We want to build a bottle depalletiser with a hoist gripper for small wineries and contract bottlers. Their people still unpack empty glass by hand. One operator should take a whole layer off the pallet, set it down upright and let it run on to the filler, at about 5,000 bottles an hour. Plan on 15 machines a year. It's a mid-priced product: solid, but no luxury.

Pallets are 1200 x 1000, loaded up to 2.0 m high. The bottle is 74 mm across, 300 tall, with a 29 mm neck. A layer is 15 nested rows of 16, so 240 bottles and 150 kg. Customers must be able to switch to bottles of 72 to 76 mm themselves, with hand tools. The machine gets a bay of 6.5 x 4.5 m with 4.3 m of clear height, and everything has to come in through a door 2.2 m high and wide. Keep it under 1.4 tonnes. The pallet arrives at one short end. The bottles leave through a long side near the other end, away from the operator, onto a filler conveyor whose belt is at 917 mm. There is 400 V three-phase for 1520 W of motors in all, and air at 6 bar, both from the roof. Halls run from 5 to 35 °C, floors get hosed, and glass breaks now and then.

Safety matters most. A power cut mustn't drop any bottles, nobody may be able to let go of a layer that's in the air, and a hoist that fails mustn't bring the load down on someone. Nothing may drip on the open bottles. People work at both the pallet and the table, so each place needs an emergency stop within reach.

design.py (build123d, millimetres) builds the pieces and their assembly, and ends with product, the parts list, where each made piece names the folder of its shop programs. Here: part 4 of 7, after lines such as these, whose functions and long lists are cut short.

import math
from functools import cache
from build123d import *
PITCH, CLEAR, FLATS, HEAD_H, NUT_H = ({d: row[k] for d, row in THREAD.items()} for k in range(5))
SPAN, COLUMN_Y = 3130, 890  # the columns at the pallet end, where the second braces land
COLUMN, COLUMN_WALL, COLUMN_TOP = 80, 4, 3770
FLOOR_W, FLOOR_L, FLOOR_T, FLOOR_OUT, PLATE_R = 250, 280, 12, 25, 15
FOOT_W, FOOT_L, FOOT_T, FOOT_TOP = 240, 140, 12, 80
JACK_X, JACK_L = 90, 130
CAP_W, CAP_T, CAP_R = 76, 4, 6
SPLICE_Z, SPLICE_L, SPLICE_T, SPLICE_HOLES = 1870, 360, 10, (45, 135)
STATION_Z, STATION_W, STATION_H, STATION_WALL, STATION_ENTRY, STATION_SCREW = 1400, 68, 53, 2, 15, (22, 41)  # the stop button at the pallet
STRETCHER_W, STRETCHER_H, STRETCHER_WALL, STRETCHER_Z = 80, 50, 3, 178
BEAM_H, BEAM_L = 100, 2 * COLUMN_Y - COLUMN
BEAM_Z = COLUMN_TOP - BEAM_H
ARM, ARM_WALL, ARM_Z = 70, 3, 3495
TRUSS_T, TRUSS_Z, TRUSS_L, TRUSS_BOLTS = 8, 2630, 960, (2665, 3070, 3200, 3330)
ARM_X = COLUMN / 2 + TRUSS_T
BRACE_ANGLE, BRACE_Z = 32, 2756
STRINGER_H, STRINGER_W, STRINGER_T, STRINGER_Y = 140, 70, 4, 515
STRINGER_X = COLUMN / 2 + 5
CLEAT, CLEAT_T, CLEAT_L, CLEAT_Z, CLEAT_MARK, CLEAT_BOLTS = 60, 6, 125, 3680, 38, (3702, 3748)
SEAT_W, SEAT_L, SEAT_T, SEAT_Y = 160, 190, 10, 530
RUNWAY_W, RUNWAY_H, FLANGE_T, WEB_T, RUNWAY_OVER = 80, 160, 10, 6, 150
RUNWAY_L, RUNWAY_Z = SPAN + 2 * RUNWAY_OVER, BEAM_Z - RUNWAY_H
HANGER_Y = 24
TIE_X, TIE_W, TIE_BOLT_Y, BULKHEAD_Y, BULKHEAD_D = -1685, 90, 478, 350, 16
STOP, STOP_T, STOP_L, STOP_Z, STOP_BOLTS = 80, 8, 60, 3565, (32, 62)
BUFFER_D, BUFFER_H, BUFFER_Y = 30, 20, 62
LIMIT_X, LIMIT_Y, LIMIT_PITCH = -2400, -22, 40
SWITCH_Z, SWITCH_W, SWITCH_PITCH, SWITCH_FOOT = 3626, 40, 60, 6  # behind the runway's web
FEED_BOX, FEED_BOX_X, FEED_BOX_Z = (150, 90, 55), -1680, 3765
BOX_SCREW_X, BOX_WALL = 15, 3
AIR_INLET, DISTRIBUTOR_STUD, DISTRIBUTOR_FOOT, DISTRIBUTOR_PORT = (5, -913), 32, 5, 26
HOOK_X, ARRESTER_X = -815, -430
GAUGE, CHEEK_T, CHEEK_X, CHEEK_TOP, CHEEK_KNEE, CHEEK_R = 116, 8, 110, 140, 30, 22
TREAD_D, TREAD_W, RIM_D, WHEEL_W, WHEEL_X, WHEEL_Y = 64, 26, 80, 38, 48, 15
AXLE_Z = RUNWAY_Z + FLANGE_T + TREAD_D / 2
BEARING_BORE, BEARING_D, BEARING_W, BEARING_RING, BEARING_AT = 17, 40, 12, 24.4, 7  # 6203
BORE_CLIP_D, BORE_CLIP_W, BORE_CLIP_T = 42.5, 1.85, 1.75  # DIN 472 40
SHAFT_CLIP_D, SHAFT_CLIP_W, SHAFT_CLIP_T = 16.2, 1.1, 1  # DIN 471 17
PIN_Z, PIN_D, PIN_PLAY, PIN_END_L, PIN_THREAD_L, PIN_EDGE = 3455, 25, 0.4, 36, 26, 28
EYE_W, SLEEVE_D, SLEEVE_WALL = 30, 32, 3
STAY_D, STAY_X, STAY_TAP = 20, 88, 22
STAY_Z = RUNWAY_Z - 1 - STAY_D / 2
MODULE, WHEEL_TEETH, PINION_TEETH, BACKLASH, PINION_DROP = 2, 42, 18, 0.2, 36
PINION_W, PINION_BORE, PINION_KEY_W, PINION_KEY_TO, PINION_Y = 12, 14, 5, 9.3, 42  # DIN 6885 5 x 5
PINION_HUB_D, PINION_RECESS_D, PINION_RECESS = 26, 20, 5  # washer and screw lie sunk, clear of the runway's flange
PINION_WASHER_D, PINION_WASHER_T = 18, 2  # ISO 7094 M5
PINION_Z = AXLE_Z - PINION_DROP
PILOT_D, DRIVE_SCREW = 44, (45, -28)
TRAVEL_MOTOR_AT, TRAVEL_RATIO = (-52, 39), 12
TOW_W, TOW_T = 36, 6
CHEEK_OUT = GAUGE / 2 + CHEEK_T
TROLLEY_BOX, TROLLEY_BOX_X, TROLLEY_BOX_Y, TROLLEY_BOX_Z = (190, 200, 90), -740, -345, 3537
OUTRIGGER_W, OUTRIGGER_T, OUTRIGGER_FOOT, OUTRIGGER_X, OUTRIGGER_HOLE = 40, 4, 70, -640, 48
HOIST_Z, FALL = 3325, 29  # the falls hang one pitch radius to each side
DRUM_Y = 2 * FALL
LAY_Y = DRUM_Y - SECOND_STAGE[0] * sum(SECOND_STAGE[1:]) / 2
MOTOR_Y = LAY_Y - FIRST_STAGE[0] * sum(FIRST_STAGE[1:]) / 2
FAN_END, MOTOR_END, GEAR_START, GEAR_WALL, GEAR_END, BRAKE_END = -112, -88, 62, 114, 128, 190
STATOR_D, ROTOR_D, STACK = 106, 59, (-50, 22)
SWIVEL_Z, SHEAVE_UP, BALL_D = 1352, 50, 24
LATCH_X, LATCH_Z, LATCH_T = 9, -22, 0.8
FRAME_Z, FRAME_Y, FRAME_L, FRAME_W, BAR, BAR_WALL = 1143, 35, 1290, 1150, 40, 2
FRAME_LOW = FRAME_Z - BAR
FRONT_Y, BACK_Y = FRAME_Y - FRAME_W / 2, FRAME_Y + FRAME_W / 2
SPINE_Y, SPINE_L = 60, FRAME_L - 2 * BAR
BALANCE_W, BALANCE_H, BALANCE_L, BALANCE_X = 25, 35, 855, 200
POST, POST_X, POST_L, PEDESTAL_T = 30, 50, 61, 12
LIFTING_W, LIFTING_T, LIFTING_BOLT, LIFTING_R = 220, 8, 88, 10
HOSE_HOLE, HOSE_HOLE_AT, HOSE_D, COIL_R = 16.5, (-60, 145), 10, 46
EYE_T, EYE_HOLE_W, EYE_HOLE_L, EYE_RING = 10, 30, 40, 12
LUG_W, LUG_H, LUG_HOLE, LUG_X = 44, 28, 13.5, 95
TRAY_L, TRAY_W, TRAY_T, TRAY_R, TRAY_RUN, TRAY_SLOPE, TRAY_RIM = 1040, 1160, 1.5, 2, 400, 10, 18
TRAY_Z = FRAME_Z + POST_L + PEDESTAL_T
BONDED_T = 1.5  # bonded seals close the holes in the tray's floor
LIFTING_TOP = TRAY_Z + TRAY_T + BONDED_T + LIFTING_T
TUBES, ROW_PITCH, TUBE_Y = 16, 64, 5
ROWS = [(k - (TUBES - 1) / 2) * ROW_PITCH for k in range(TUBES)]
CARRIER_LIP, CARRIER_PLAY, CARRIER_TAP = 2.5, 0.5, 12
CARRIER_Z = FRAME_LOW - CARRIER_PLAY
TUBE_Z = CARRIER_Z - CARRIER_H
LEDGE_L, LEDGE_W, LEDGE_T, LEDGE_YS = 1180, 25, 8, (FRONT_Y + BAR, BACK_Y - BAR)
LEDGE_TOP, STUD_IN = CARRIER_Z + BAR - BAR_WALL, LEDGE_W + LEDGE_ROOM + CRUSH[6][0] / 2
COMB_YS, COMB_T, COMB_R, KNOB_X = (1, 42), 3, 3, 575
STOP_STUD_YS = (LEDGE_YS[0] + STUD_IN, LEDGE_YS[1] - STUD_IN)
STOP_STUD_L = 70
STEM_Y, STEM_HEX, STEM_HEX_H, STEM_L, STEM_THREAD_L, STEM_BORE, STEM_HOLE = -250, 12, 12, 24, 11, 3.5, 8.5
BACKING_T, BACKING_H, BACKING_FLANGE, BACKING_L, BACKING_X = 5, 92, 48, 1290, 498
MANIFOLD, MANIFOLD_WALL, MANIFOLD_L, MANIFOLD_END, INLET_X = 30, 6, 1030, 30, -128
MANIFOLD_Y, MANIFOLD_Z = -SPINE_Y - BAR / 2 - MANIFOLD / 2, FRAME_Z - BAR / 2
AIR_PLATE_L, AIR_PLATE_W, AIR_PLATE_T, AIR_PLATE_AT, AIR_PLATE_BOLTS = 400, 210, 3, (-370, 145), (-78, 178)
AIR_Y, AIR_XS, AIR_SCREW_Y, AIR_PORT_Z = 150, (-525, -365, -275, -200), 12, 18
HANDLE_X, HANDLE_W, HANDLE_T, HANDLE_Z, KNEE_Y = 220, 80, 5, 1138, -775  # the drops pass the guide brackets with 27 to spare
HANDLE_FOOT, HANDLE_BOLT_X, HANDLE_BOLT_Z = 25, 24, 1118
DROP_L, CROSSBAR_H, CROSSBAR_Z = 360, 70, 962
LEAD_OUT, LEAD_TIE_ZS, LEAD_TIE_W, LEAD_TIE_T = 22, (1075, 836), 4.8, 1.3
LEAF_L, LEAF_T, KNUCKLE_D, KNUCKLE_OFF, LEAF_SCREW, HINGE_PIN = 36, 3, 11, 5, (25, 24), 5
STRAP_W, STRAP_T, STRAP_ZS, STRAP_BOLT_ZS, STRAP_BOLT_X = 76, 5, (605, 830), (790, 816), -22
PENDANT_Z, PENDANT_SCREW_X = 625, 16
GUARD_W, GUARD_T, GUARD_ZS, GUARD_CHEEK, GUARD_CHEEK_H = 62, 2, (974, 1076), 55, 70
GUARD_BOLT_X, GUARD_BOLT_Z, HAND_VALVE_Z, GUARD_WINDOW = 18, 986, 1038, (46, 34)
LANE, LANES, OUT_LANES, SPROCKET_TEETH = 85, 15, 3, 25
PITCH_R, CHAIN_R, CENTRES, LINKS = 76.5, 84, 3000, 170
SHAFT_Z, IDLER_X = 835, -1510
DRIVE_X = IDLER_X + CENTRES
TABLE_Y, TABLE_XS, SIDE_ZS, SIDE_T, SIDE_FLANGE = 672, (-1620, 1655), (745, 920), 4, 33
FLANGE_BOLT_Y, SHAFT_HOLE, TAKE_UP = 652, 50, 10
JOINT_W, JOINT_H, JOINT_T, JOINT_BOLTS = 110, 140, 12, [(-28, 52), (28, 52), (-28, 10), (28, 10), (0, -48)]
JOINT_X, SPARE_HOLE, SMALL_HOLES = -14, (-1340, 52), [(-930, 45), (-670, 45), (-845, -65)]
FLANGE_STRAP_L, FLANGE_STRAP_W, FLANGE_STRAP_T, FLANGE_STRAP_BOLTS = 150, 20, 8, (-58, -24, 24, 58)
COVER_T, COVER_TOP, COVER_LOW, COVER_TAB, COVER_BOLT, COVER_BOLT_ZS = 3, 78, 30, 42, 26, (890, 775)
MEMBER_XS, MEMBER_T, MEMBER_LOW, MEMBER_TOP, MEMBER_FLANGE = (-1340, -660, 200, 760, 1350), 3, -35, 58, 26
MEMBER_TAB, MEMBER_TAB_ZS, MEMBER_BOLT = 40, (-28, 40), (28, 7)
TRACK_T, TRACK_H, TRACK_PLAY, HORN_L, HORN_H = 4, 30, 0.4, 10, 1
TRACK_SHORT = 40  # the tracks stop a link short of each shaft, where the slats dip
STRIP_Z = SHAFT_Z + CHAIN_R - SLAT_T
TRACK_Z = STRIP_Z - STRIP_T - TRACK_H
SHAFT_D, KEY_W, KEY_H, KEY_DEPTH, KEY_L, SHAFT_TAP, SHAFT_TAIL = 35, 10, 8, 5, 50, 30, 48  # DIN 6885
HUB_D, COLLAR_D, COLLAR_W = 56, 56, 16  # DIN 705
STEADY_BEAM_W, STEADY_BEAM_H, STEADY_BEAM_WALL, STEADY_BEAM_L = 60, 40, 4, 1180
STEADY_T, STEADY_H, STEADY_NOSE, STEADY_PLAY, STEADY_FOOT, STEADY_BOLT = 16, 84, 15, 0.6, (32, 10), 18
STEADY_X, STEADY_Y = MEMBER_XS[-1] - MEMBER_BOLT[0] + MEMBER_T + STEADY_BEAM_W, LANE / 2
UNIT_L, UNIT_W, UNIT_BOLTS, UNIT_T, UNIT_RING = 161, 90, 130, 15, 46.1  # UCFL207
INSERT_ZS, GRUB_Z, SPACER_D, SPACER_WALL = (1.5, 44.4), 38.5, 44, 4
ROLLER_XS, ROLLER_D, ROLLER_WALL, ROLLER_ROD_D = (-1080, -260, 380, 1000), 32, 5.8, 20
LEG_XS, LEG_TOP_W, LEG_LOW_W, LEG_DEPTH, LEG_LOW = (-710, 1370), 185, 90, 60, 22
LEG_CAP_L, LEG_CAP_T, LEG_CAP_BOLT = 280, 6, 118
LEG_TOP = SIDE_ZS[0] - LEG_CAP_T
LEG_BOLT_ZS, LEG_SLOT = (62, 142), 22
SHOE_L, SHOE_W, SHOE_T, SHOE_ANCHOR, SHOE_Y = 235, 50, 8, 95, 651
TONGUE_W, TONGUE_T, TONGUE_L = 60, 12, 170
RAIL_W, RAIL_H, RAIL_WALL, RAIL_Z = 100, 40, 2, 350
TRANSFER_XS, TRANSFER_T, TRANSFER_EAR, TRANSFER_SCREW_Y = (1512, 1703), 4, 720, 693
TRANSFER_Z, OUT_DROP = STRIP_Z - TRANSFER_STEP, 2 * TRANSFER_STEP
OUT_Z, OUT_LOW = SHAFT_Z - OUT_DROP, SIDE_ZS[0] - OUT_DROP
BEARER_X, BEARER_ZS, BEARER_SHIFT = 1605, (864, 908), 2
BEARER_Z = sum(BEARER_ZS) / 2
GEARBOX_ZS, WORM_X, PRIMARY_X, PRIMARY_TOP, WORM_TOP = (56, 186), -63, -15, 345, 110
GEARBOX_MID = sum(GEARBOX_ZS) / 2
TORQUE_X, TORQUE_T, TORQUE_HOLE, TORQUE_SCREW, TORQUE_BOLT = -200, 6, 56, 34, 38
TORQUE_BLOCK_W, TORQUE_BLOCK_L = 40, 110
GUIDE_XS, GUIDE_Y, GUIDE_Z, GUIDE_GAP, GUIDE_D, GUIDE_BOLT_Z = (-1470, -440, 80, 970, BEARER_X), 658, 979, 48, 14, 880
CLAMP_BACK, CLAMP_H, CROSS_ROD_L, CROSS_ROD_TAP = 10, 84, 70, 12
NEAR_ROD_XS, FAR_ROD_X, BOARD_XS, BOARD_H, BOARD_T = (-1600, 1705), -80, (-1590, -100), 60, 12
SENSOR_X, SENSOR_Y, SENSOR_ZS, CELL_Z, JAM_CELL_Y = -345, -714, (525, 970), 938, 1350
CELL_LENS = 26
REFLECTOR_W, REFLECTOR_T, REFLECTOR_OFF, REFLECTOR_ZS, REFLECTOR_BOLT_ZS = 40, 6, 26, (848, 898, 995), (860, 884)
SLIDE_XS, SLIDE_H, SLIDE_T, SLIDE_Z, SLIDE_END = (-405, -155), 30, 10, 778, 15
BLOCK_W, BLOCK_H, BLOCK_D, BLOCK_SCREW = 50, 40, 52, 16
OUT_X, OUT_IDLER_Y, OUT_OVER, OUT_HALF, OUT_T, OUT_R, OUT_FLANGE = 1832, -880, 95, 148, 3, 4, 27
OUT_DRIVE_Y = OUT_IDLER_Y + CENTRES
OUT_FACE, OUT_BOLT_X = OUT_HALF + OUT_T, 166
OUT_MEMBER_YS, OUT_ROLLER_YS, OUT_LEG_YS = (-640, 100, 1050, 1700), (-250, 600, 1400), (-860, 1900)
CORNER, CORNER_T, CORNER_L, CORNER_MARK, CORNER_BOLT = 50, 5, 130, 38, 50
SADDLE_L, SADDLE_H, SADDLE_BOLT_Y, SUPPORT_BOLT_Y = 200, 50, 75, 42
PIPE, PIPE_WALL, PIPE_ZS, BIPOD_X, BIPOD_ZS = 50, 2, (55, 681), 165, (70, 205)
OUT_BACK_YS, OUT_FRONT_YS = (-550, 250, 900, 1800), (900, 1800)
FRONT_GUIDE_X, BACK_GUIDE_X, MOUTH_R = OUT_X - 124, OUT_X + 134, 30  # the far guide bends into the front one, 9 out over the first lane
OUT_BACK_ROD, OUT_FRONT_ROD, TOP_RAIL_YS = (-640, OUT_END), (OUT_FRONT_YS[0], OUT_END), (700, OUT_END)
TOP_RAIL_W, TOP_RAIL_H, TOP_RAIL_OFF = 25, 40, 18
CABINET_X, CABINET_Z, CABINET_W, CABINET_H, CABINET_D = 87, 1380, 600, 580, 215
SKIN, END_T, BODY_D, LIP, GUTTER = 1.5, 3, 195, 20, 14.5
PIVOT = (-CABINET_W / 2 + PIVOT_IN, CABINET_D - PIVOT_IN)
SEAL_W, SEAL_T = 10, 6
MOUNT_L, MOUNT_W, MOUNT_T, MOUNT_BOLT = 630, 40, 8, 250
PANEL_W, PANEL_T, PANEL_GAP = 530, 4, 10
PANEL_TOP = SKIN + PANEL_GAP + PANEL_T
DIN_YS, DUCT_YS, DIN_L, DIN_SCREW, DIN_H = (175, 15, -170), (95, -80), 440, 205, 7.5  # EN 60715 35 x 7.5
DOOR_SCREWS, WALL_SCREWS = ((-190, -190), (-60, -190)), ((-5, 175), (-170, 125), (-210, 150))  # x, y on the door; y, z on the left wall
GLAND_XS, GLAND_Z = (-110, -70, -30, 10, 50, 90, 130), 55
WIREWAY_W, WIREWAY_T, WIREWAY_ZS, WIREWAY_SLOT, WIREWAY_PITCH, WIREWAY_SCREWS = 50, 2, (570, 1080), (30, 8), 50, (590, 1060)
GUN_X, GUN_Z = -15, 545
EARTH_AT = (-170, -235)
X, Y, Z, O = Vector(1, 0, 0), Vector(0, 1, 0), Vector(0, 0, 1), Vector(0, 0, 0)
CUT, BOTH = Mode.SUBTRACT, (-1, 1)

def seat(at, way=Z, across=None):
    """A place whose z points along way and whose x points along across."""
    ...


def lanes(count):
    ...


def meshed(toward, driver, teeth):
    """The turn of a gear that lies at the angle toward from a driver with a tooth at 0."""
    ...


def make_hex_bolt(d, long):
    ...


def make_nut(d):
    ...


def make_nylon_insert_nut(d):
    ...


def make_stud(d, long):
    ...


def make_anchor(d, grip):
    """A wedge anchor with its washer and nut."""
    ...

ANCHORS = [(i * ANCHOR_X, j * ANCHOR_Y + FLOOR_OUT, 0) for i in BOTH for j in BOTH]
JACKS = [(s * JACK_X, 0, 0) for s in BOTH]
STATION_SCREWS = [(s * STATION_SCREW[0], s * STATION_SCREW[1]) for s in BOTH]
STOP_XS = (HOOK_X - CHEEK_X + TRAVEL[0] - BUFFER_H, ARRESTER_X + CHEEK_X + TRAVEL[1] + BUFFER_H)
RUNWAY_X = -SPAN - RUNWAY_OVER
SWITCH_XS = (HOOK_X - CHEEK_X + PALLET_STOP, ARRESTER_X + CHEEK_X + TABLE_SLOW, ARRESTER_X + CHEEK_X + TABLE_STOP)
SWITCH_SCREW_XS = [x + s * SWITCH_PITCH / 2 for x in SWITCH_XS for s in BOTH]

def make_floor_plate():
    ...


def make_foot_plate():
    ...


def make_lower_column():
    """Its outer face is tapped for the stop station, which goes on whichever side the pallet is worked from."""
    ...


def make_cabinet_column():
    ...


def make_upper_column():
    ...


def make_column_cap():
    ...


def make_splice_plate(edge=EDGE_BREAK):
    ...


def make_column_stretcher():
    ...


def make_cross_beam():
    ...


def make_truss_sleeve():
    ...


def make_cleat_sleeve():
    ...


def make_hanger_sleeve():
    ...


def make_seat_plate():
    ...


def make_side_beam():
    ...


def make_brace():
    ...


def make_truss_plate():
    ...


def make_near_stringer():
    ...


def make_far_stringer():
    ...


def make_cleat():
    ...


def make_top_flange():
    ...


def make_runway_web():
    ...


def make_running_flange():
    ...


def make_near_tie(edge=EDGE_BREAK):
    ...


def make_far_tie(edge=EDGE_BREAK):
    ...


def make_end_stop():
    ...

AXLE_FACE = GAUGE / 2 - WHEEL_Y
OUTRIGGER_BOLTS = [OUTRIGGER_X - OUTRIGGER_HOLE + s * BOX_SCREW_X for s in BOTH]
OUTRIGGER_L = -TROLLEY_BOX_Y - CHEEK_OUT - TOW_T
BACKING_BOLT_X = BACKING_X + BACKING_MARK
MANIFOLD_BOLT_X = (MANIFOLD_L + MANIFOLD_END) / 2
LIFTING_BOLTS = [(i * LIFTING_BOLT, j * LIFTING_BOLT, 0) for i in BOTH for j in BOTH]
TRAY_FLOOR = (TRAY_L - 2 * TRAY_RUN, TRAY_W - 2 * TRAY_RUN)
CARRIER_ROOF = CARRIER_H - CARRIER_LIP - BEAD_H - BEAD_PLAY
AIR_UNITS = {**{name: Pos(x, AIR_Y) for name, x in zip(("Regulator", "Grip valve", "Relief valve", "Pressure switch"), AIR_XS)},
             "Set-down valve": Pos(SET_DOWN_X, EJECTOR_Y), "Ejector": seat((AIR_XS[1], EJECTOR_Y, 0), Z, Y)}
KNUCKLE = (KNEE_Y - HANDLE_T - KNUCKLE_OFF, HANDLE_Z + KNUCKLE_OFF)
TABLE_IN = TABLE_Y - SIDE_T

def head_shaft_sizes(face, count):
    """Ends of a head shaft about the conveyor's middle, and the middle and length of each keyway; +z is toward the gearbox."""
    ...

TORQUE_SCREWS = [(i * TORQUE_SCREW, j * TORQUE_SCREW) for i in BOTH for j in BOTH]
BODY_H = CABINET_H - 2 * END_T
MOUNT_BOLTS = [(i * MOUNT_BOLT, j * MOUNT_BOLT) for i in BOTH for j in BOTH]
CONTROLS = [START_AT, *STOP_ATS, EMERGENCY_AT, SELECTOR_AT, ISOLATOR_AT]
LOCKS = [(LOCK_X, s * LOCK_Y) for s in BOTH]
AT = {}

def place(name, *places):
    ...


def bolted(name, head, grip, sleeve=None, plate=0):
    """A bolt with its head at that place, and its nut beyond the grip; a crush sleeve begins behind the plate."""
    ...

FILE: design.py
def place_gantry():
    rise = math.radians(BRACE_ANGLE)
    for x, inward in ((0, -1), (-SPAN, 1)):
        place("Cross beam", seat((x, inward * BEAM_L / 2, BEAM_Z + BEAM_H / 2), Y * -inward, X * inward))
        for s in BOTH:
            y, foot = s * COLUMN_Y, seat((x, s * COLUMN_Y, 0), Z, X * s)
            place("Floor plate", foot)
            place("Column anchor", *[foot * Pos(a, b, FLOOR_T) for a, b, _ in ANCHORS])
            for name, z in (("Jack stud", JACK_L + 1), ("Levelling nut", FOOT_TOP - FOOT_T - NUT_H[20]), ("Foot nut", FOOT_TOP)):
                place(name, *[foot * Pos(a, 0, z) for a, _, _ in JACKS])
            place("Foot plate", Pos(x, y, FOOT_TOP - FOOT_T))
            place("Lower column" if x or s > 0 else "Cabinet column", seat((x, y, FOOT_TOP), Z, X * -s))
            place("Upper column", seat((x, y, SPLICE_Z), Z, X * inward))
            place("Column cap", Pos(x, y, COLUMN_TOP))
            place("Splice plate", *[seat((x, y + k * COLUMN / 2, SPLICE_Z), Y * k) for k in BOTH])
            for z in [k * hole for k in BOTH for hole in SPLICE_HOLES]:
                bolted("Splice", seat((x, y - COLUMN / 2 - SPLICE_T, SPLICE_Z + z), -Y), COLUMN + 2 * SPLICE_T)
            place("Truss plate", Pos(x + inward * (ARM_X - TRUSS_T / 2), y, TRUSS_Z))
            place("Brace", seat((x + inward * ARM_X, y, BRACE_Z), Vector(inward * math.cos(rise), 0, math.sin(rise)),
                                Vector(-inward * math.sin(rise), 0, math.cos(rise))))
            for z in TRUSS_BOLTS:
                bolted("Truss", seat((x + inward * ARM_X, y, z), X * inward), COLUMN + TRUSS_T, "Truss sleeve", TRUSS_T)
            place("Seat plate", Pos(x, s * SEAT_Y, BEAM_Z - SEAT_T))
            face = x + inward * COLUMN / 2
            place("Cleat", seat((face, s * STRINGER_Y, CLEAT_Z), Z, X * inward if inward == s else Y * s))
            for z in CLEAT_BOLTS:
                bolted("Cleat", seat((face + inward * CLEAT_T, s * (STRINGER_Y + CLEAT_MARK), z), X * inward), COLUMN + CLEAT_T, "Cleat sleeve", CLEAT_T)
                bolted("Stringer", seat((face + inward * CLEAT_MARK, s * (STRINGER_Y + CLEAT_T), z), Y * s), CLEAT_T + STRINGER_T)
            bolted("Hanger", Pos(x, s * HANGER_Y, COLUMN_TOP), BEAM_H + FLANGE_T)
            place("Hanger sleeve", seat((x, s * HANGER_Y, BEAM_Z), -Z))
    place("Column stretcher", seat((0, -BEAM_L / 2, STRETCHER_Z), Y, -X))
    for s, side in zip(BOTH, ("Near", "Far")):
        place("Side beam", seat((ARM_X - SPAN, s * COLUMN_Y, ARM_Z + ARM / 2), X))
        place(f"{side} stringer", seat((STRINGER_X - SPAN, s * STRINGER_Y, BEAM_Z + STRINGER_H / 2), X, Z * s))
        place(f"{side} tie", seat((TIE_X, s * RUNWAY_W / 2, BEAM_Z - FLANGE_T), Z, X * s))
        bolted("Tie", seat((TIE_X, s * TIE_BOLT_Y, BEAM_Z - FLANGE_T), -Z), FLANGE_T + STRINGER_T)
    for name, z in (("Running flange", FLANGE_T / 2), ("Runway web", RUNWAY_H / 2), ("Top flange", RUNWAY_H - FLANGE_T / 2)):
        place(name, seat((RUNWAY_X, 0, RUNWAY_Z + z), X))
    for x, end in zip(STOP_XS, BOTH):
        for s, bolt in zip(BOTH, STOP_BOLTS):
            place("End stop", seat((x, s * WEB_T / 2, STOP_Z - end * s * STOP_L / 2), Z * (end * s), X * end))
            place("Buffer", seat((x, s * BUFFER_Y, STOP_Z), X * -end))
            place("Buffer nut", seat((x + end * STOP_T, s * BUFFER_Y, STOP_Z), X * end))
            bolted("Stop", seat((x + end * bolt, -WEB_T / 2 - STOP_T, STOP_Z), -Y), WEB_T + 2 * STOP_T)
    place("Bulkhead union", seat((TIE_X, BULKHEAD_Y, BEAM_Z - FLANGE_T), -Z), Pos(HOOK_X + HOSE_HOLE_AT[0], HOSE_HOLE_AT[1], TRAY_Z + TRAY_T))
    place("Bulkhead nut", Pos(TIE_X, BULKHEAD_Y, BEAM_Z), seat((HOOK_X + HOSE_HOLE_AT[0], HOSE_HOLE_AT[1], TRAY_Z), -Z))
    place("Travel sensor", Pos(LIMIT_X, LIMIT_Y, BEAM_Z))
    place("Travel sensor screw", *[Pos(LIMIT_X + s * LIMIT_PITCH / 2, LIMIT_Y, BEAM_Z + 3) for s in BOTH])
    place("Travel limit switch", *[seat((x, WEB_T / 2, SWITCH_Z), Y, -X) for x in SWITCH_XS])
    place("Travel sensor screw", *[seat((x, WEB_T / 2 + SWITCH_FOOT, SWITCH_Z), Y) for x in SWITCH_SCREW_XS])
    box = seat((FEED_BOX_X, -STRINGER_Y, FEED_BOX_Z), -Y)
    place("Feed box", box)
    place("Feed box lid", box)
    for s in BOTH:
        bolted("Feed box", box * Pos(s * BOX_SCREW_X, 0, BOX_WALL), BOX_WALL + STRINGER_T)
    inlet = Pos(*AIR_INLET, COLUMN_TOP + CAP_T)
    place("Air distributor", inlet)
    place("Distributor stud", inlet * Pos(0, DISTRIBUTOR_STUD))
    place("Distributor nut", inlet * Pos(0, DISTRIBUTOR_STUD, DISTRIBUTOR_FOOT))


def place_trolleys():
    for x in (HOOK_X, ARRESTER_X):
        place("Load pin", seat((x, 0, PIN_Z), Y))
        for s in BOTH:
            driven = (x, s) == (HOOK_X, -1)
            place("Motor plate" if driven else "Trolley plate", seat((x, s * GAUGE / 2, PIN_Z), Y * s, X * -s))
            place("Pin sleeve", seat((x, s * EYE_W / 2, PIN_Z), Y * s))
            place("Pin nut", seat((x, s * (CHEEK_OUT + TOW_T), PIN_Z), Y * s))
            place("Trolley stay", seat((x + s * STAY_X, -GAUGE / 2, STAY_Z), Y))
            for k in BOTH:
                wheel = seat((x + k * WHEEL_X, s * WHEEL_Y, AXLE_Z), Y * s)
                turn = meshed(math.degrees(math.atan2(PINION_DROP, k * WHEEL_X)), PINION_TEETH, WHEEL_TEETH)
                place("Geared wheel" if driven else "Plain wheel", wheel * Rot(0, 0, turn * driven))
                for name, z in (("Wheel axle", 0), ("Wheel bearing inner ring", BEARING_AT), ("Wheel bearing outer ring", BEARING_AT),
                                ("Bore circlip", BEARING_AT - BORE_CLIP_T), ("Shaft circlip", BEARING_AT - SHAFT_CLIP_T), ("Axle nut", AXLE_FACE + CHEEK_T)):
                    place(name, wheel * Pos(0, 0, z))
                place("Stay bolt", seat((x + k * STAY_X, s * CHEEK_OUT, STAY_Z), Y * s))
    place("Tow bar", seat((HOOK_X, -CHEEK_OUT, PIN_Z), -Y), seat((HOOK_X, CHEEK_OUT + TOW_T, PIN_Z), -Y))
    place("Outrigger", seat((OUTRIGGER_X, TROLLEY_BOX_Y + OUTRIGGER_L / 2, PIN_Z), -X))
    for x in OUTRIGGER_BOLTS:
        place("Outrigger screw", seat((x, -CHEEK_OUT - TOW_T - OUTRIGGER_T, PIN_Z), -Y))
        bolted("Trolley box", seat((x, TROLLEY_BOX_Y - BOX_WALL, PIN_Z), -Y), BOX_WALL + OUTRIGGER_T)
    for name in ("Trolley box", "Trolley box lid"):
        place(name, seat((TROLLEY_BOX_X, TROLLEY_BOX_Y, TROLLEY_BOX_Z), -Y))
    drive = seat((HOOK_X, -CHEEK_OUT, PINION_Z), -Y)
    for name in ("Travel gear case", "Travel motor frame", "Travel cover", "Travel inverter board", "Travel output shaft"):
        place(name, drive)
    place("Travel drive screw", *[drive * seat((s * DRIVE_SCREW[0], DRIVE_SCREW[1], -CHEEK_T), -Z) for s in BOTH])
    pinion = drive * Pos(0, 0, PINION_Y - CHEEK_OUT)
    place("Pinion", pinion)
    place("Pinion washer", pinion * seat((0, 0, PINION_RECESS), -Z))
    place("Pinion screw", pinion * seat((0, 0, PINION_RECESS - PINION_WASHER_T), -Z))
    place("Travel output bearing", drive * Pos(0, 0, -5), drive * Pos(0, 0, 29))
    for name, z in (("Travel rotor", 0), ("Travel stator", 100), ("Travel brake", 188), ("Travel rotor bearing", 67), ("Travel rotor bearing", 180)):
        place(name, drive * Pos(*TRAVEL_MOTOR_AT, z))


def place_hoist():
    hoist = Pos(HOOK_X, 0, HOIST_Z)
    for name in ("housing", "gear case", "fan cover", "brake cover", "electrics bay", "lid", "control board", "rotor", "lay shaft", "output shaft", "limit switch",
                 "load switch"):
        place(f"Hoist {name}", hoist)
    place("Chain bucket", hoist)
    inner, outer = GEAR_START - 11, GEAR_WALL + 0.5
    for name, x, y in (("Hoist stator", STACK[0], MOTOR_Y), ("Slip clutch", GEAR_START + 4, MOTOR_Y), ("Hoist brake", GEAR_END, MOTOR_Y),
                       ("Hoist brake disc", GEAR_END + 0.5, MOTOR_Y), ("Chain wheel", 0, DRUM_Y), ("Hoist lip seal", GEAR_START - 7, DRUM_Y),
                       ("Hoist output bearing", -34, DRUM_Y), ("Hoist output bearing", outer, DRUM_Y), ("Hoist shaft bearing", MOTOR_END, MOTOR_Y),
                       *[("Hoist shaft bearing", x, y) for x in (inner, outer) for y in (MOTOR_Y, LAY_Y)]):
        place(name, hoist * seat((x, y, 0), X))
    for name in ("Hook block", "Hook", "Hook latch"):
        place(name, Pos(HOOK_X, 0, SWIVEL_Z))
    place("Latch screw", seat((HOOK_X + LATCH_X + LATCH_T, 0, SWIVEL_Z + LATCH_Z), X))
    place("Block sheave", seat((HOOK_X, 0, SWIVEL_Z + SHEAVE_UP), X))
    for name in ("Arrester case", "Arrester drum"):
        place(name, Pos(ARRESTER_X, 0, PIN_Z))


ORANGE_ROW = 2


def place_head():
    x = HOOK_X
    place("Front bar", seat((x, FRONT_Y + BAR / 2, MANIFOLD_Z), -X, -Y))
    place("Back bar", seat((x, BACK_Y - BAR / 2, MANIFOLD_Z), X))
    place("Balance bar", seat((x + BALANCE_X - BALANCE_L / 2, BACK_Y + BALANCE_W / 2, MANIFOLD_Z), X))
    place("Front spine", seat((x, -SPINE_Y, MANIFOLD_Z), X))
    place("Back spine", seat((x, SPINE_Y, MANIFOLD_Z), X))
    place("Manifold", seat((x, MANIFOLD_Y, MANIFOLD_Z), X))
    for s in BOTH:
        place("End bar", seat((x + s * (FRAME_L - BAR) / 2, FRAME_Y, MANIFOLD_Z), Y * -s, X * s))
        place("Post", *[Pos(x + k * POST_X, s * SPINE_Y, FRAME_Z) for k in BOTH])
        place("Rope lug", seat((x + s * LUG_X - EYE_T / 2, 0, LIFTING_TOP), X))
        place("Backing plate", seat((x + s * BACKING_X, FRAME_Y, FRAME_LOW), -Z, X * s))
        for y in (FRONT_Y + BAR / 2, SPINE_Y, BACK_Y - BAR / 2):
            bolted("Backing", seat((x + s * BACKING_BOLT_X, y, FRAME_LOW - BACKING_T), -Z), BACKING_T + BAR, "Frame sleeve", BACKING_T)
        place("Manifold end", seat((x + s * MANIFOLD_L / 2, MANIFOLD_Y, MANIFOLD_Z), X * s))
        bolted("Manifold", seat((x + s * MANIFOLD_BOLT_X, MANIFOLD_Y - MANIFOLD / 2, MANIFOLD_Z), -Y), MANIFOLD + BAR, "Frame sleeve", MANIFOLD)
    place("Pedestal plate", Pos(x, 0, TRAY_Z - PEDESTAL_T))
    place("Lifting plate", Pos(x, 0, LIFTING_TOP - LIFTING_T))
    place("Lifting seal", *[Pos(x + a, b, z) for z in (TRAY_Z + TRAY_T, LIFTING_TOP) for a, b, _ in LIFTING_BOLTS])
    place("Lifting bolt", *[Pos(x + a, b, LIFTING_TOP + BONDED_T) for a, b, _ in LIFTING_BOLTS])
    place("Lifting eye", seat((x - EYE_T / 2, 0, LIFTING_TOP), X))
    place("Rope socket", Pos(x + LUG_X, 0, LIFTING_TOP + LUG_H))
    bolted("Rope socket", seat((x + LUG_X + 13, 0, LIFTING_TOP + LUG_H), X), 26)
    floor = Pos(x, 0, TRAY_Z)
    place("Tray floor", floor)
    lean = TRAY_T * math.sin(math.radians(TRAY_SLOPE))
    for name, turns, across in (("Tray side", (90, 270), TRAY_FLOOR[0]), ("Tray end", (180, 0), TRAY_FLOOR[1])):
        place(name, *[floor * Rot(0, 0, turn) * Pos(0, across / 2 + lean) * Rot(TRAY_SLOPE, 0, 0) for turn in turns])
    for y, s in zip(LEDGE_YS, BOTH):
        place("Ledge", seat((x - LEDGE_L / 2, y - s * LEDGE_W / 2, LEDGE_TOP - LEDGE_T / 2), X))
        comb = seat((x, y, LEDGE_TOP), Z, X * -s)
        place("Comb", comb)
        place("Comb knob", *[comb * Pos(k * KNOB_X, LEDGE_W / 2, COMB_T) for k in BOTH])
    for k, row in enumerate(ROWS):
        place("Orange carrier" if k == ORANGE_ROW else "Carrier", seat((x + row, TUBE_Y, CARRIER_Z), -Y))
        place("Gripper tube", seat((x + row, TUBE_Y, TUBE_Z), -Y))
        place("Tube flank", *[seat((x + row, TUBE_Y, TUBE_Z), Y * -s, X * s) for s in BOTH])
        place("Tube valve", Pos(x + row, STEM_Y, CARRIER_Z - CARRIER_ROOF))
        place("Air stem", Pos(x + row, STEM_Y, CARRIER_Z))
        place("Carrier stop stud", *[Pos(x + row, y, CARRIER_Z - CARRIER_TAP + 2 + STOP_STUD_L) for y in STOP_STUD_YS])
        for name in ("Frame sleeve", "Carrier nut"):
            place(name, *[Pos(x + row, y, LEDGE_TOP) for y in STOP_STUD_YS])
    place("Push-in fitting", *[Pos(x + row, MANIFOLD_Y, MANIFOLD_Z + MANIFOLD / 2) for row in ROWS])
    place("Inlet elbow", Pos(x + INLET_X, MANIFOLD_Y, MANIFOLD_Z + MANIFOLD / 2))
    place("Air plate", Pos(x + AIR_PLATE_AT[0], AIR_PLATE_AT[1], FRAME_Z))
    for at in AIR_PLATE_BOLTS:
        bolted("Air plate", Pos(x + AIR_PLATE_AT[0] + at, SPINE_Y, FRAME_Z + AIR_PLATE_T), AIR_PLATE_T + BAR, "Frame sleeve", AIR_PLATE_T)
    for name, at in AIR_UNITS.items():
        place(name, Pos(x, 0, FRAME_Z + AIR_PLATE_T) * at)
        place("Air unit screw", *[Pos(x, 0, FRAME_Z) * at * seat((0, s * AIR_SCREW_Y, 0), -Z) for s in BOTH])


def place_handles():
    for x in (HOOK_X - HANDLE_X, HOOK_X + HANDLE_X):
        place("Handle arm", Pos(x, FRONT_Y, HANDLE_Z - HANDLE_T))
        place("Fixed leaf", Pos(x, *KNUCKLE))
        place("Moving leaf", seat((x, *KNUCKLE), Y))
        place("Handle drop", seat((x, KNEE_Y, HANDLE_Z), -Y))
        place("Pendant strap", seat((x, KNEE_Y + STRAP_T, PENDANT_Z), -Y))
        place("Cable tie", *[Pos(x, KNEE_Y, z) for z in LEAD_TIE_ZS])
        for name in ("Pendant head", "Pendant grip", "Pendant bezel"):
            place(name, Pos(x, KNEE_Y, PENDANT_Z))
        for name, down in (("Pendant white button", 50), ("Pendant black button", 78)):
            place(name, seat((x, KNEE_Y - 59, PENDANT_Z - down), -Y))
        for s, z in zip(BOTH, STRAP_BOLT_ZS):
            bolted("Handle", seat((x + s * HANDLE_BOLT_X, FRONT_Y - HANDLE_T, HANDLE_BOLT_Z), -Y), HANDLE_T + BAR, "Frame sleeve", HANDLE_T)
            place("Fixed leaf screw", Pos(x + s * LEAF_SCREW[0], KNUCKLE[0] + LEAF_SCREW[1], HANDLE_Z + LEAF_T))
            place("Moving leaf screw", seat((x + s * LEAF_SCREW[0], KNEE_Y - HANDLE_T - LEAF_T, KNUCKLE[1] - LEAF_SCREW[1]), -Y))
            for name, a, b in (("Strap screw", STRAP_BOLT_X, z), ("Pendant screw", s * PENDANT_SCREW_X, PENDANT_Z)):
                place("Strap washer", seat((x + a, KNEE_Y + STRAP_T, b), Y))
                place(name, seat((x + a, KNEE_Y + STRAP_T + 1, b), Y))
    place("Crossbar", seat((HOOK_X, KNEE_Y, CROSSBAR_Z), -Y))
    guard = seat((HOOK_X, KNEE_Y - HANDLE_T, HAND_VALVE_Z), -Y)
    place("Valve guard", guard)
    place("Hand valve", guard * Pos(0, 0, GUARD_T))
    place("Hand valve screw", *[guard * seat((s * AIR_SCREW_Y, 0, 0), -Z) for s in BOTH])
    place("Guard screw", *[guard * Pos(s * GUARD_BOLT_X, GUARD_BOLT_Z - HAND_VALVE_Z, GUARD_T) for s in BOTH])


def place_conveyor(name, shaft, face, t, count, members, rollers):
    """What both conveyors share. shaft: the head shaft's middle, x along the run, z toward the gearbox."""
    idler = shaft * Pos(-CENTRES, 0)
    place(f"{name} shaft", shaft)
    place(f"{name} axle", idler)
    for z in lanes(count):
        place(f"{name} sprocket", shaft * Pos(0, 0, z))
        place(f"{name} chain", shaft * Pos(0, 0, z))
        place(f"{name} idler", idler * Pos(0, 0, z))
    for key, (z, _) in zip(("sprocket key", "gearbox key"), head_shaft_sizes(face, count)[1]):
        place(f"{name} {key}", shaft * seat((0, SHAFT_D / 2 - KEY_DEPTH, z), Y, Z))
    for axis in (shaft, idler):
        for s in BOTH:
            collar = axis * seat((0, 0, s * count * LANE / 2), Z * s)
            place(f"{name} collar", collar)
            place(f"{name} collar screw", collar * seat((SHAFT_D / 2 + 10, 0, COLLAR_W / 2), X))
    for s in BOTH:
        unit = shaft * seat((0, 0, s * face), Z * s, X * s)
        place(f"{name} bearing housing", unit)
        place(f"{name} bearing insert", unit)
        place(f"{name} grub screw", unit * seat((0, SHAFT_D / 2 + 8, GRUB_Z), Y))
        for k in BOTH:
            bolted(f"{name} bearing", unit * Pos(k * UNIT_BOLTS / 2, 0, UNIT_T), UNIT_T + t)
        place("Axle washer", idler * seat((0, 0, s * face), Z * s))
        place(f"{name} axle bolt", idler * seat((0, 0, s * (face + 3)), Z * s))
        for x in members:
            bolted(f"{name} member", shaft * seat((x, MEMBER_BOLT[1], s * face), Z * s), t + MEMBER_T)
        for x in rollers[0]:
            bolted(f"{name} roller", shaft * seat((x, SIDE_ZS[0] - SHAFT_Z - ROLLER_ROD_D, s * rollers[1]), -Y), ROLLER_ROD_D + t)
    place(f"{name} member", *[shaft * seat((x - MEMBER_BOLT[0], 0, 0), X, -Z) for x in members])
    for part in ("roller", "roller rod"):
        place(f"{name} {part}", *[shaft * Pos(x, SIDE_ZS[0] - SHAFT_Z - ROLLER_ROD_D / 2) for x in rollers[0]])

    side, deep = shaft * Pos(0, 0, face), GEARBOX_ZS[0] - TORQUE_T
    place("Torque arm", side * Pos(0, 0, deep))
    place("Torque block", side * seat((TORQUE_X, -TORQUE_BLOCK_L / 2, deep / 2), Y))
    place(f"{name} gearbox screw", *[side * seat((x, y, deep), -Z) for x, y in TORQUE_SCREWS])
    for s in BOTH:
        bolted(f"{name} torque", side * Pos(TORQUE_X, s * TORQUE_BOLT, GEARBOX_ZS[0]), GEARBOX_ZS[0] + t)
    place("Shaft washer", side * Pos(0, 0, GEARBOX_ZS[1]))
    place(f"{name} shaft bolt", side * Pos(0, 0, GEARBOX_ZS[1] + 4))
    place(f"{name} gearbox spacer", side * Pos(0, 0, INSERT_ZS[1]))
    place(f"{name} worm wheel", side)
    upright = name == "Table"
    case = side * Rot(0, 0, 0 if upright else 180)  # the cross conveyor's motor hangs down
    worm = case * seat((WORM_X, 0, GEARBOX_MID), Y)
    motor = worm * (Pos(PRIMARY_X - WORM_X, 0, PRIMARY_TOP) if upright else Pos(0, 0, WORM_TOP))
    if upright:
        place("Table primary case", worm * Pos(PRIMARY_X - WORM_X, 0, WORM_TOP))
        place("Table torque limiter", side * Pos(0, 0, GEARBOX_MID + 13))
    for part, origin, zs in (("worm case", case, [0]), ("wheel bearing", case, [GEARBOX_ZS[0] + 9, GEARBOX_ZS[1] - 25]),
                             ("lip seal", case, [GEARBOX_ZS[0] + 0.5, GEARBOX_ZS[1] - 8.5]), ("worm", worm, [0]), ("worm bearing", worm, [-100, 90]),
                             ("motor frame", motor, [0]), ("fan guard", motor, [0]), ("rotor", motor, [0]), ("stator", motor, [35]),
                             ("rotor bearing", motor, [0, 124])):
        place(f"{name} {part}", *[origin * Pos(0, 0, z) for z in zs])


def place_guide(bracket, inset, t, clamped=True):
    place("Guide bracket", bracket)
    bolted("Guide", bracket * Pos(0, GUIDE_BOLT_Z - GUIDE_Z, 10), 10 + t)
    place("Cross rod", bracket * Pos(0, 0, CLAMP_BACK - inset))
    if clamped:
        place("Guide clamp", bracket * Pos(0, 0, -inset))
    else:
        place("Guide board sleeve", bracket * Pos(0, 0, CLAMP_BACK - inset) * Rot(180, 0, 0))
        place("Guide board screw", bracket * seat((0, 0, CLAMP_BACK - inset - BOARD_T), -Z))


def place_table():
    place_conveyor("Table", seat((DRIVE_X, 0, SHAFT_Z), -Y), TABLE_Y, SIDE_T, LANES, [x - DRIVE_X for x in MEMBER_XS],
                   ([x - DRIVE_X for x in ROLLER_XS], FLANGE_BOLT_Y))
    for s, side in zip(BOTH, ("Near", "Far")):
        for end in ("infeed", "drive"):
            place(f"{side} {end} side", seat((0, s * TABLE_Y, SHAFT_Z), Y * -s))
        place("Joint plate", seat((0, s * TABLE_IN, SHAFT_Z), Y * -s, X * s))
        place("Joint bolt", *[seat((x, s * TABLE_Y, SHAFT_Z + z), Y * s) for x, z in JOINT_BOLTS])
        place("Flange strap", seat((JOINT_X - FLANGE_STRAP_L / 2, s * FLANGE_BOLT_Y, SIDE_ZS[0] + SIDE_T + FLANGE_STRAP_T / 2), X))
        place("Joint bolt", *[seat((JOINT_X + x, s * FLANGE_BOLT_Y, SIDE_ZS[0]), -Z) for x in FLANGE_STRAP_BOLTS])
        for z in COVER_BOLT_ZS:
            bolted("Table cover", seat((TABLE_XS[0] + COVER_BOLT, s * TABLE_Y, z), Y * s), SIDE_T + COVER_T)
    place("Transfer bearer", seat((BEARER_X - MEMBER_BOLT[0], 0, BEARER_Z), X))
    place("Table end cover", seat((TABLE_XS[0], 0, SHAFT_Z), X))
    place("Steady beam", seat((STEADY_X - STEADY_BEAM_W / 2, STEADY_BEAM_L / 2, SHAFT_Z), -Y))
    steady = seat((STEADY_X, STEADY_Y + STEADY_T / 2, SHAFT_Z), -Y)
    place("Shaft steady", steady)
    place("Support bolt", steady * seat((-STEADY_BOLT, -STEADY_BEAM_H / 2 - STEADY_FOOT[1], STEADY_T / 2), -Y))
    for y in lanes(LANES + 1):
        place("Table track", seat((IDLER_X + TRACK_SHORT, y + TRACK_T / 2, TRACK_Z), -Y))
        place("Table wear strip", seat((IDLER_X + TRACK_SHORT, y, STRIP_Z), X))
    for x in LEG_XS:
        place("Leg rail", seat((x, -TABLE_IN, RAIL_Z), Y, -X))
        for s in BOTH:
            place("Leg", seat((x, s * TABLE_Y, 0), Y * -s, X * s))
            place("Leg cap", seat((x, s * TABLE_Y, LEG_TOP), Z, X * s))
            place("Shoe", Pos(x, s * SHOE_Y, 0))
            place("Shoe tongue", Pos(x, s * (TABLE_IN - TONGUE_T / 2), SHOE_T))
            for k, z in zip(BOTH, LEG_BOLT_ZS):
                bolted("Leg", seat((x + k * LEG_CAP_BOLT, s * FLANGE_BOLT_Y, LEG_TOP), -Z), LEG_CAP_T + SIDE_T)
                place("Shoe bolt", seat((x, s * TABLE_Y, z), Y * s))
                place("Shoe anchor", Pos(x + k * SHOE_ANCHOR, s * SHOE_Y, SHOE_T))
    place("Transfer plate", Pos(TRANSFER_XS[0], 0, TRANSFER_Z))
    slide = seat((SENSOR_X, -TABLE_Y, SLIDE_Z), -Y)
    place("Sensor slide", slide)
    for x, s in zip(SLIDE_XS, BOTH):
        bolted("Transfer", Pos(OUT_X - OUT_BOLT_X, s * TRANSFER_SCREW_Y, TRANSFER_Z + TRANSFER_T), TRANSFER_T + OUT_T)
        bolted("Sensor slide", slide * Pos(x - s * SLIDE_END - SENSOR_X, 0, SLIDE_T), SLIDE_T + SIDE_T)
    place("Sensor block", slide * Pos(0, 0, SLIDE_T))
    place("Sensor block screw", *[slide * Pos(s * BLOCK_SCREW, 0, SLIDE_T + BLOCK_D) for s in BOTH])
    place("Sensor set screw", seat((SENSOR_X, SENSOR_Y - GUIDE_D / 2 - 12, SLIDE_Z), -Y))
    place("Sensor rod", Pos(SENSOR_X, SENSOR_Y, SENSOR_ZS[0]))
    upper_rod = GUIDE_Z + GUIDE_GAP / 2
    place("Photocell", Pos(SENSOR_X, SENSOR_Y, CELL_Z), seat((BACK_GUIDE_X, JAM_CELL_Y, upper_rod), -Y, Z))
    for reflector, t in ((seat((SENSOR_X - CELL_LENS, TABLE_Y, CELL_Z), Y, -X), SIDE_T), (seat((OUT_X - OUT_FACE, JAM_CELL_Y, CELL_Z), -X, -Y), OUT_T)):
        place("Reflector", reflector)
        for z in REFLECTOR_BOLT_ZS:
            bolted("Sensor slide", reflector * Pos(0, z - CELL_Z, REFLECTOR_T), REFLECTOR_T + t)

def place_outfeed():
    place_conveyor("Outfeed", seat((OUT_X, OUT_DRIVE_Y, OUT_Z), X), OUT_FACE, OUT_T, OUT_LANES, [y - OUT_DRIVE_Y for y in OUT_MEMBER_YS],
                   ([y - OUT_DRIVE_Y for y in OUT_ROLLER_YS], OUT_BOLT_X))
    for s, side in zip(BOTH, ("front", "back")):
        place(f"Outfeed {side} side", seat((OUT_X + s * OUT_HALF, OUT_IDLER_Y, OUT_Z), X * s))
        for z in COVER_BOLT_ZS:
            bolted("Outfeed cover", seat((OUT_X + s * OUT_FACE, OUT_IDLER_Y - OUT_OVER + COVER_BOLT, z - OUT_DROP), X * s), OUT_T + COVER_T)
        place("Corner angle", seat((OUT_X - OUT_FACE, s * TABLE_Y, SHAFT_Z - CORNER_L / 2), Z, Y if s > 0 else -X))
        for z in (SHAFT_Z - CORNER_BOLT, SHAFT_Z + CORNER_BOLT):
            bolted("Corner web", seat((OUT_X - OUT_FACE - CORNER_T, s * (TABLE_Y + CORNER_MARK), z), -X), CORNER_T + OUT_T)
            bolted("Corner side", seat((OUT_X - OUT_FACE - CORNER_MARK, s * (TABLE_Y + CORNER_T), z), Y * s), CORNER_T + SIDE_T)
    place("Outfeed end cover", seat((OUT_X, OUT_IDLER_Y - OUT_OVER, OUT_Z), Y, -X))
    for x in lanes(OUT_LANES + 1):
        place("Outfeed track", seat((OUT_X + x - TRACK_T / 2, OUT_IDLER_Y + TRACK_SHORT, TRACK_Z - OUT_DROP), X))
        place("Outfeed wear strip", seat((OUT_X + x, OUT_IDLER_Y + TRACK_SHORT, STRIP_Z - OUT_DROP), Y, -X))
    for y in OUT_LEG_YS:
        saddle = Pos(OUT_X, y, OUT_LOW - SADDLE_H)
        place("Saddle", saddle)
        for i in BOTH:
            for j in BOTH:
                bolted("Saddle", saddle * seat((i * OUT_BOLT_X, j * SADDLE_BOLT_Y, SADDLE_H - OUT_T), -Z), 2 * OUT_T)
        place("Support bolt", *[saddle * Pos(0, s * SUPPORT_BOLT_Y, OUT_T) for s in BOTH])
        place("Support head", Pos(OUT_X, y, PIPE_ZS[1]))
        place("Outfeed leg", Pos(OUT_X, y, PIPE_ZS[0]))
        place("Bipod", Pos(OUT_X, y, 0))
        place("Levelling foot", *[Pos(OUT_X + s * BIPOD_X, y, 0) for s in BOTH])


def place_guides():
    for s, xs in ((-1, GUIDE_XS), (1, GUIDE_XS[2:])):
        for x in xs:
            place_guide(seat((x, s * TABLE_Y, GUIDE_Z), Y * s, X * -s), TABLE_Y - GUIDE_Y, SIDE_T + MEMBER_T * (x == BEARER_X))
    for s, rods, ys in ((-1, FRONT_GUIDE_X, OUT_FRONT_YS), (1, BACK_GUIDE_X, OUT_BACK_YS)):
        for y in ys:
            place_guide(seat((OUT_X + s * OUT_FACE, y, GUIDE_Z), X * s, Y * s), OUT_FACE - abs(rods - OUT_X), OUT_T)
        x, z = rods + s * TOP_RAIL_OFF, GUIDE_Z + CLAMP_H / 2
        place("Top rail", seat((x, TOP_RAIL_YS[0], z + TOP_RAIL_H / 2), Y, Z))
        place("Top rail sleeve", *[Pos(x, y, z) for y in OUT_FRONT_YS])
        place("Top rail screw", *[Pos(x, y, z + TOP_RAIL_H) for y in OUT_FRONT_YS])
    for x in GUIDE_XS[:2]:
        place_guide(seat((x, TABLE_Y, GUIDE_Z), Y, -X), TABLE_Y - GUIDE_Y, SIDE_T, False)
    place("Guide board", seat((BOARD_XS[0], GUIDE_Y + CLAMP_BACK - BOARD_T / 2, GUIDE_Z), X))
    for z in (GUIDE_Z - GUIDE_GAP / 2, GUIDE_Z + GUIDE_GAP / 2):
        place("Near guide rod", seat((NEAR_ROD_XS[0], -GUIDE_Y, z), X))
        place("Far guide rod", Pos(FAR_ROD_X, GUIDE_Y, z))
        place("Front guide rod", seat((FRONT_GUIDE_X, OUT_FRONT_ROD[0], z), Y))
        place("Back guide rod", seat((BACK_GUIDE_X, OUT_BACK_ROD[0], z), Y))


CABINET_Y = -COLUMN_Y - COLUMN / 2 - MOUNT_T
CABINET = seat((CABINET_X, CABINET_Y, CABINET_Z), -Y)
# What stands on each DIN rail, from the left
RAIL_DEVICES = [[("Hoist breaker", -150), ("Table breaker", -100), ("Outfeed breaker", -50), ("Fuse holder", 0), ("Fuse holder", 40), ("Control transformer", 130)],
                [("Contactor", -150), ("Contactor", -100), ("Contactor", -50), ("Contactor", 0), ("Safety relay", 40), ("Jam timer relay", 105), ("Logic relay", 146)],
                [("Terminal row", -10)]]


def place_cabinet():
    place("Cabinet body", CABINET)
    place("Cabinet roof", Pos(CABINET_X, CABINET_Y, CABINET_Z + BODY_H / 2))
    place("Gland plate", Pos(CABINET_X, CABINET_Y, CABINET_Z - CABINET_H / 2))
    for s in BOTH:
        place("Cabinet rail", CABINET * Pos(0, s * MOUNT_BOLT, -MOUNT_T))
        bolted("Cabinet", CABINET * Pos(-CABINET_X, s * MOUNT_BOLT, SKIN), SKIN + MOUNT_T + COLUMN, "Cleat sleeve", SKIN + MOUNT_T)
        place("Cabinet sill", CABINET * seat((0, 0, BODY_D - SKIN), Z, X * s))
        pivot = CABINET * seat((PIVOT[0], s * CABINET_H / 2, PIVOT[1]), Y * s)
        place("Pivot nut", pivot)
        place("Door pivot", pivot * Pos(0, 0, NUT_H[5]))
    place("Pivot washer", CABINET * seat((PIVOT[0], -BODY_H / 2, PIVOT[1]), Y))
    place("Door seal", CABINET * Pos(0, 0, CABINET_D - SKIN - SEAL_T))
    place("Mounting panel", CABINET * Pos(0, 0, SKIN + PANEL_GAP))
    place("Panel spacer", *[CABINET * Pos(x, y, SKIN) for x, y in MOUNT_BOLTS])
    place("Panel bolt", *[CABINET * Pos(x, y, PANEL_TOP) for x, y in MOUNT_BOLTS])
    place("Earth screw", CABINET * Pos(*EARTH_AT, PANEL_TOP))
    place("DIN rail", *[CABINET * Pos(0, y, PANEL_TOP) for y in DIN_YS])
    place("Wiring duct", *[CABINET * Pos(0, y, PANEL_TOP) for y in DUCT_YS])
    place("Panel screw", *[CABINET * Pos(s * DIN_SCREW, y, PANEL_TOP + 1) for y in DIN_YS + DUCT_YS for s in BOTH])
    for y, devices in zip(DIN_YS, RAIL_DEVICES):
        for name, x in devices:
            place(name, CABINET * Pos(x, y, PANEL_TOP + DIN_H))
    for x in GLAND_XS:
        place("Cable gland", CABINET * seat((x, -CABINET_H / 2, GLAND_Z), -Y))
        place("Gland nut", CABINET * seat((x, -BODY_H / 2, GLAND_Z), Y))
    place("Door", CABINET * Pos(0, 0, CABINET_D - SKIN))
    for head in [Pos(x, y, CABINET_D) for x, y in DOOR_SCREWS] + [seat((-CABINET_W / 2, y, z), -X) for y, z in WALL_SCREWS]:
        place("Panel screw", CABINET * head)
        place("Panel nut", CABINET * head * seat((0, 0, -SKIN), -Z))
    for name, (x, y) in zip(("Start button", "Stop button", "Stop button", "Emergency stop", "Selector switch", "Isolator handle"), CONTROLS):
        place(name, CABINET * Pos(x, y, CABINET_D))
        place("Isolator" if name == "Isolator handle" else "Contact block", CABINET * seat((x, y, CABINET_D - SKIN), -Z))
    for x, y in LOCKS:
        place("Lock housing", CABINET * Pos(x, y, CABINET_D))
        place("Lock cam", CABINET * Pos(x, y, CABINET_D))
        place("Lock tongue", CABINET * seat((x, y, BODY_D - SKIN), -Z))
        place("Lock screw", CABINET * seat((x, y, BODY_D - SKIN - 4), -Z))
        place("Lock nut", CABINET * seat((x, y, CABINET_D - SKIN), -Z))
    face = -COLUMN_Y - COLUMN / 2
    place("Wireway", seat((0, face, WIREWAY_ZS[0]), -Y))
    place("Wireway screw", *[seat((0, face - WIREWAY_T, z), -Y) for z in WIREWAY_SCREWS])
    station = seat((-SPAN, face, STATION_Z), -Y)
    place("Stop station", station)
    place("Emergency stop", station * Pos(0, 0, STATION_H))
    place("Wireway screw", *[station * Pos(x, y, STATION_WALL) for x, y in STATION_SCREWS])
    for name, out in (("Gun clip", 0), ("Gun clip screw", 1), ("Blow gun", 5)):
        place(name, seat((GUN_X, face - out, GUN_Z), -Y))


# Each earth stud with the copy that it is welded to; its lug points along x
EARTH_STUDS = [("Gland plate-1", CABINET * seat((-180, -BODY_H / 2, 90), Y)),
               ("Gland plate-1", CABINET * seat((43, -CABINET_H / 2, 25), -Y, -Z)),
               ("Cabinet column-1", seat((0, COLUMN / 2 - COLUMN_Y, CABINET_Z - CABINET_H / 2 - 5), Y)),
               ("Cabinet column-1", seat((0, COLUMN / 2 - COLUMN_Y, SIDE_ZS[0] - 35), Y)),
               ("Near drive side-1", seat((140, -FLANGE_BOLT_Y, SIDE_ZS[0]), -Z, -X)),
               ("Near drive side-1", seat((BEARER_X, -FLANGE_BOLT_Y, SIDE_ZS[0]), -Z)),
               ("Outfeed front side-1", seat((OUT_X - OUT_BOLT_X, -560, OUT_LOW), -Z, -Y)),
               ("Door-1", CABINET * seat((-200, -60, CABINET_D - SKIN), -Z, -Y))]


def place_earthing():
    for name, z in (("Earth stud", 0), ("Earth lug", 1), ("Earth nut", 2)):
        place(name, *[stud * Pos(0, 0, z) for _, stud in EARTH_STUDS])


for section in (place_gantry, place_trolleys, place_hoist, place_head, place_handles, place_table, place_outfeed, place_guides, place_cabinet, place_earthing):
    section()


if __name__ == "__main__":
    assembly = Compound(children=[
        *[at * make_floor_plate() for at in AT["Floor plate"]],  # Floor plate
        *[at * make_cabinet_column() for at in AT["Cabinet column"]],  # Cabinet column
        *[at * make_foot_plate() for at in AT["Foot plate"]],  # Foot plate
        *[at * make_lower_column() for at in AT["Lower column"]],  # Lower column
        *[at * make_upper_column() for at in AT["Upper column"]],  # Upper column
        *[at * make_column_cap() for at in AT["Column cap"]],  # Column cap
        *[at * make_splice_plate() for at in AT["Splice plate"]],  # Splice plate
        *[at * make_column_stretcher() for at in AT["Column stretcher"]],  # Column stretcher
        *[at * make_cross_beam() for at in AT["Cross beam"]],  # Cross beam
        *[at * make_seat_plate() for at in AT["Seat plate"]],  # Seat plate
        *[at * make_side_beam() for at in AT["Side beam"]],  # Side beam
        *[at * make_brace() for at in AT["Brace"]],  # Brace
        *[at * make_truss_plate() for at in AT["Truss plate"]],  # Truss plate
        *[at * make_far_stringer() for at in AT["Far stringer"]],  # Far stringer
        *[at * make_cleat() for at in AT["Cleat"]],  # Cleat
        *[at * make_runway_web() for at in AT["Runway web"]],  # Runway web
        *[at * make_running_flange() for at in AT["Running flange"]],  # Running flange
        *[at * make_near_tie() for at in AT["Near tie"]],  # Near tie
        *[at * make_far_tie() for at in AT["Far tie"]],  # Far tie
        *[at * make_near_stringer() for at in AT["Near stringer"]],  # Near stringer
        *[at * make_top_flange() for at in AT["Top flange"]],  # Top flange
        *[at * make_end_stop() for at in AT["End stop"]],  # End stop
        *[at * make_truss_sleeve() for at in AT["Truss sleeve"]],  # Truss sleeve
        *[at * make_cleat_sleeve() for at in AT["Cleat sleeve"]],  # Cleat sleeve
        *[at * make_hanger_sleeve() for at in AT["Hanger sleeve"]],  # Hanger sleeve
        *[at * make_anchor(12, FLOOR_T) for at in AT["Column anchor"]],  # Column anchor
        *[at * make_stud(20, JACK_L) for at in AT["Jack stud"]],  # Jack stud
        *[at * make_nut(20) for at in AT["Levelling nut"]],  # Levelling nut
        *[at * make_nut(20) for at in AT["Foot nut"]],  # Foot nut
        *[at * make_hex_bolt(12, 120) for at in AT["Splice bolt"]],  # Splice bolt
        *[at * make_nut(12) for at in AT["Splice nut"]],  # Splice nut
        *[at * make_hex_bolt(12, 110) for at in AT["Truss bolt"]],  # Truss bolt
        *[at * make_nut(12) for at in AT["Truss nut"]],  # Truss nut
        *[at * make_hex_bolt(10, 100) for at in AT["Cleat bolt"]],  # Cleat bolt
        *[at * make_nut(10) for at in AT["Cleat nut"]],  # Cleat nut
        *[at * make_hex_bolt(10, 25) for at in AT["Stringer bolt"]],  # Stringer bolt
        *[at * make_nut(10) for at in AT["Stringer nut"]],  # Stringer nut
        *[at * make_hex_bolt(12, 130) for at in AT["Hanger bolt"]],  # Hanger bolt
        *[at * make_nylon_insert_nut(12) for at in AT["Hanger nut"]],  # Hanger nut
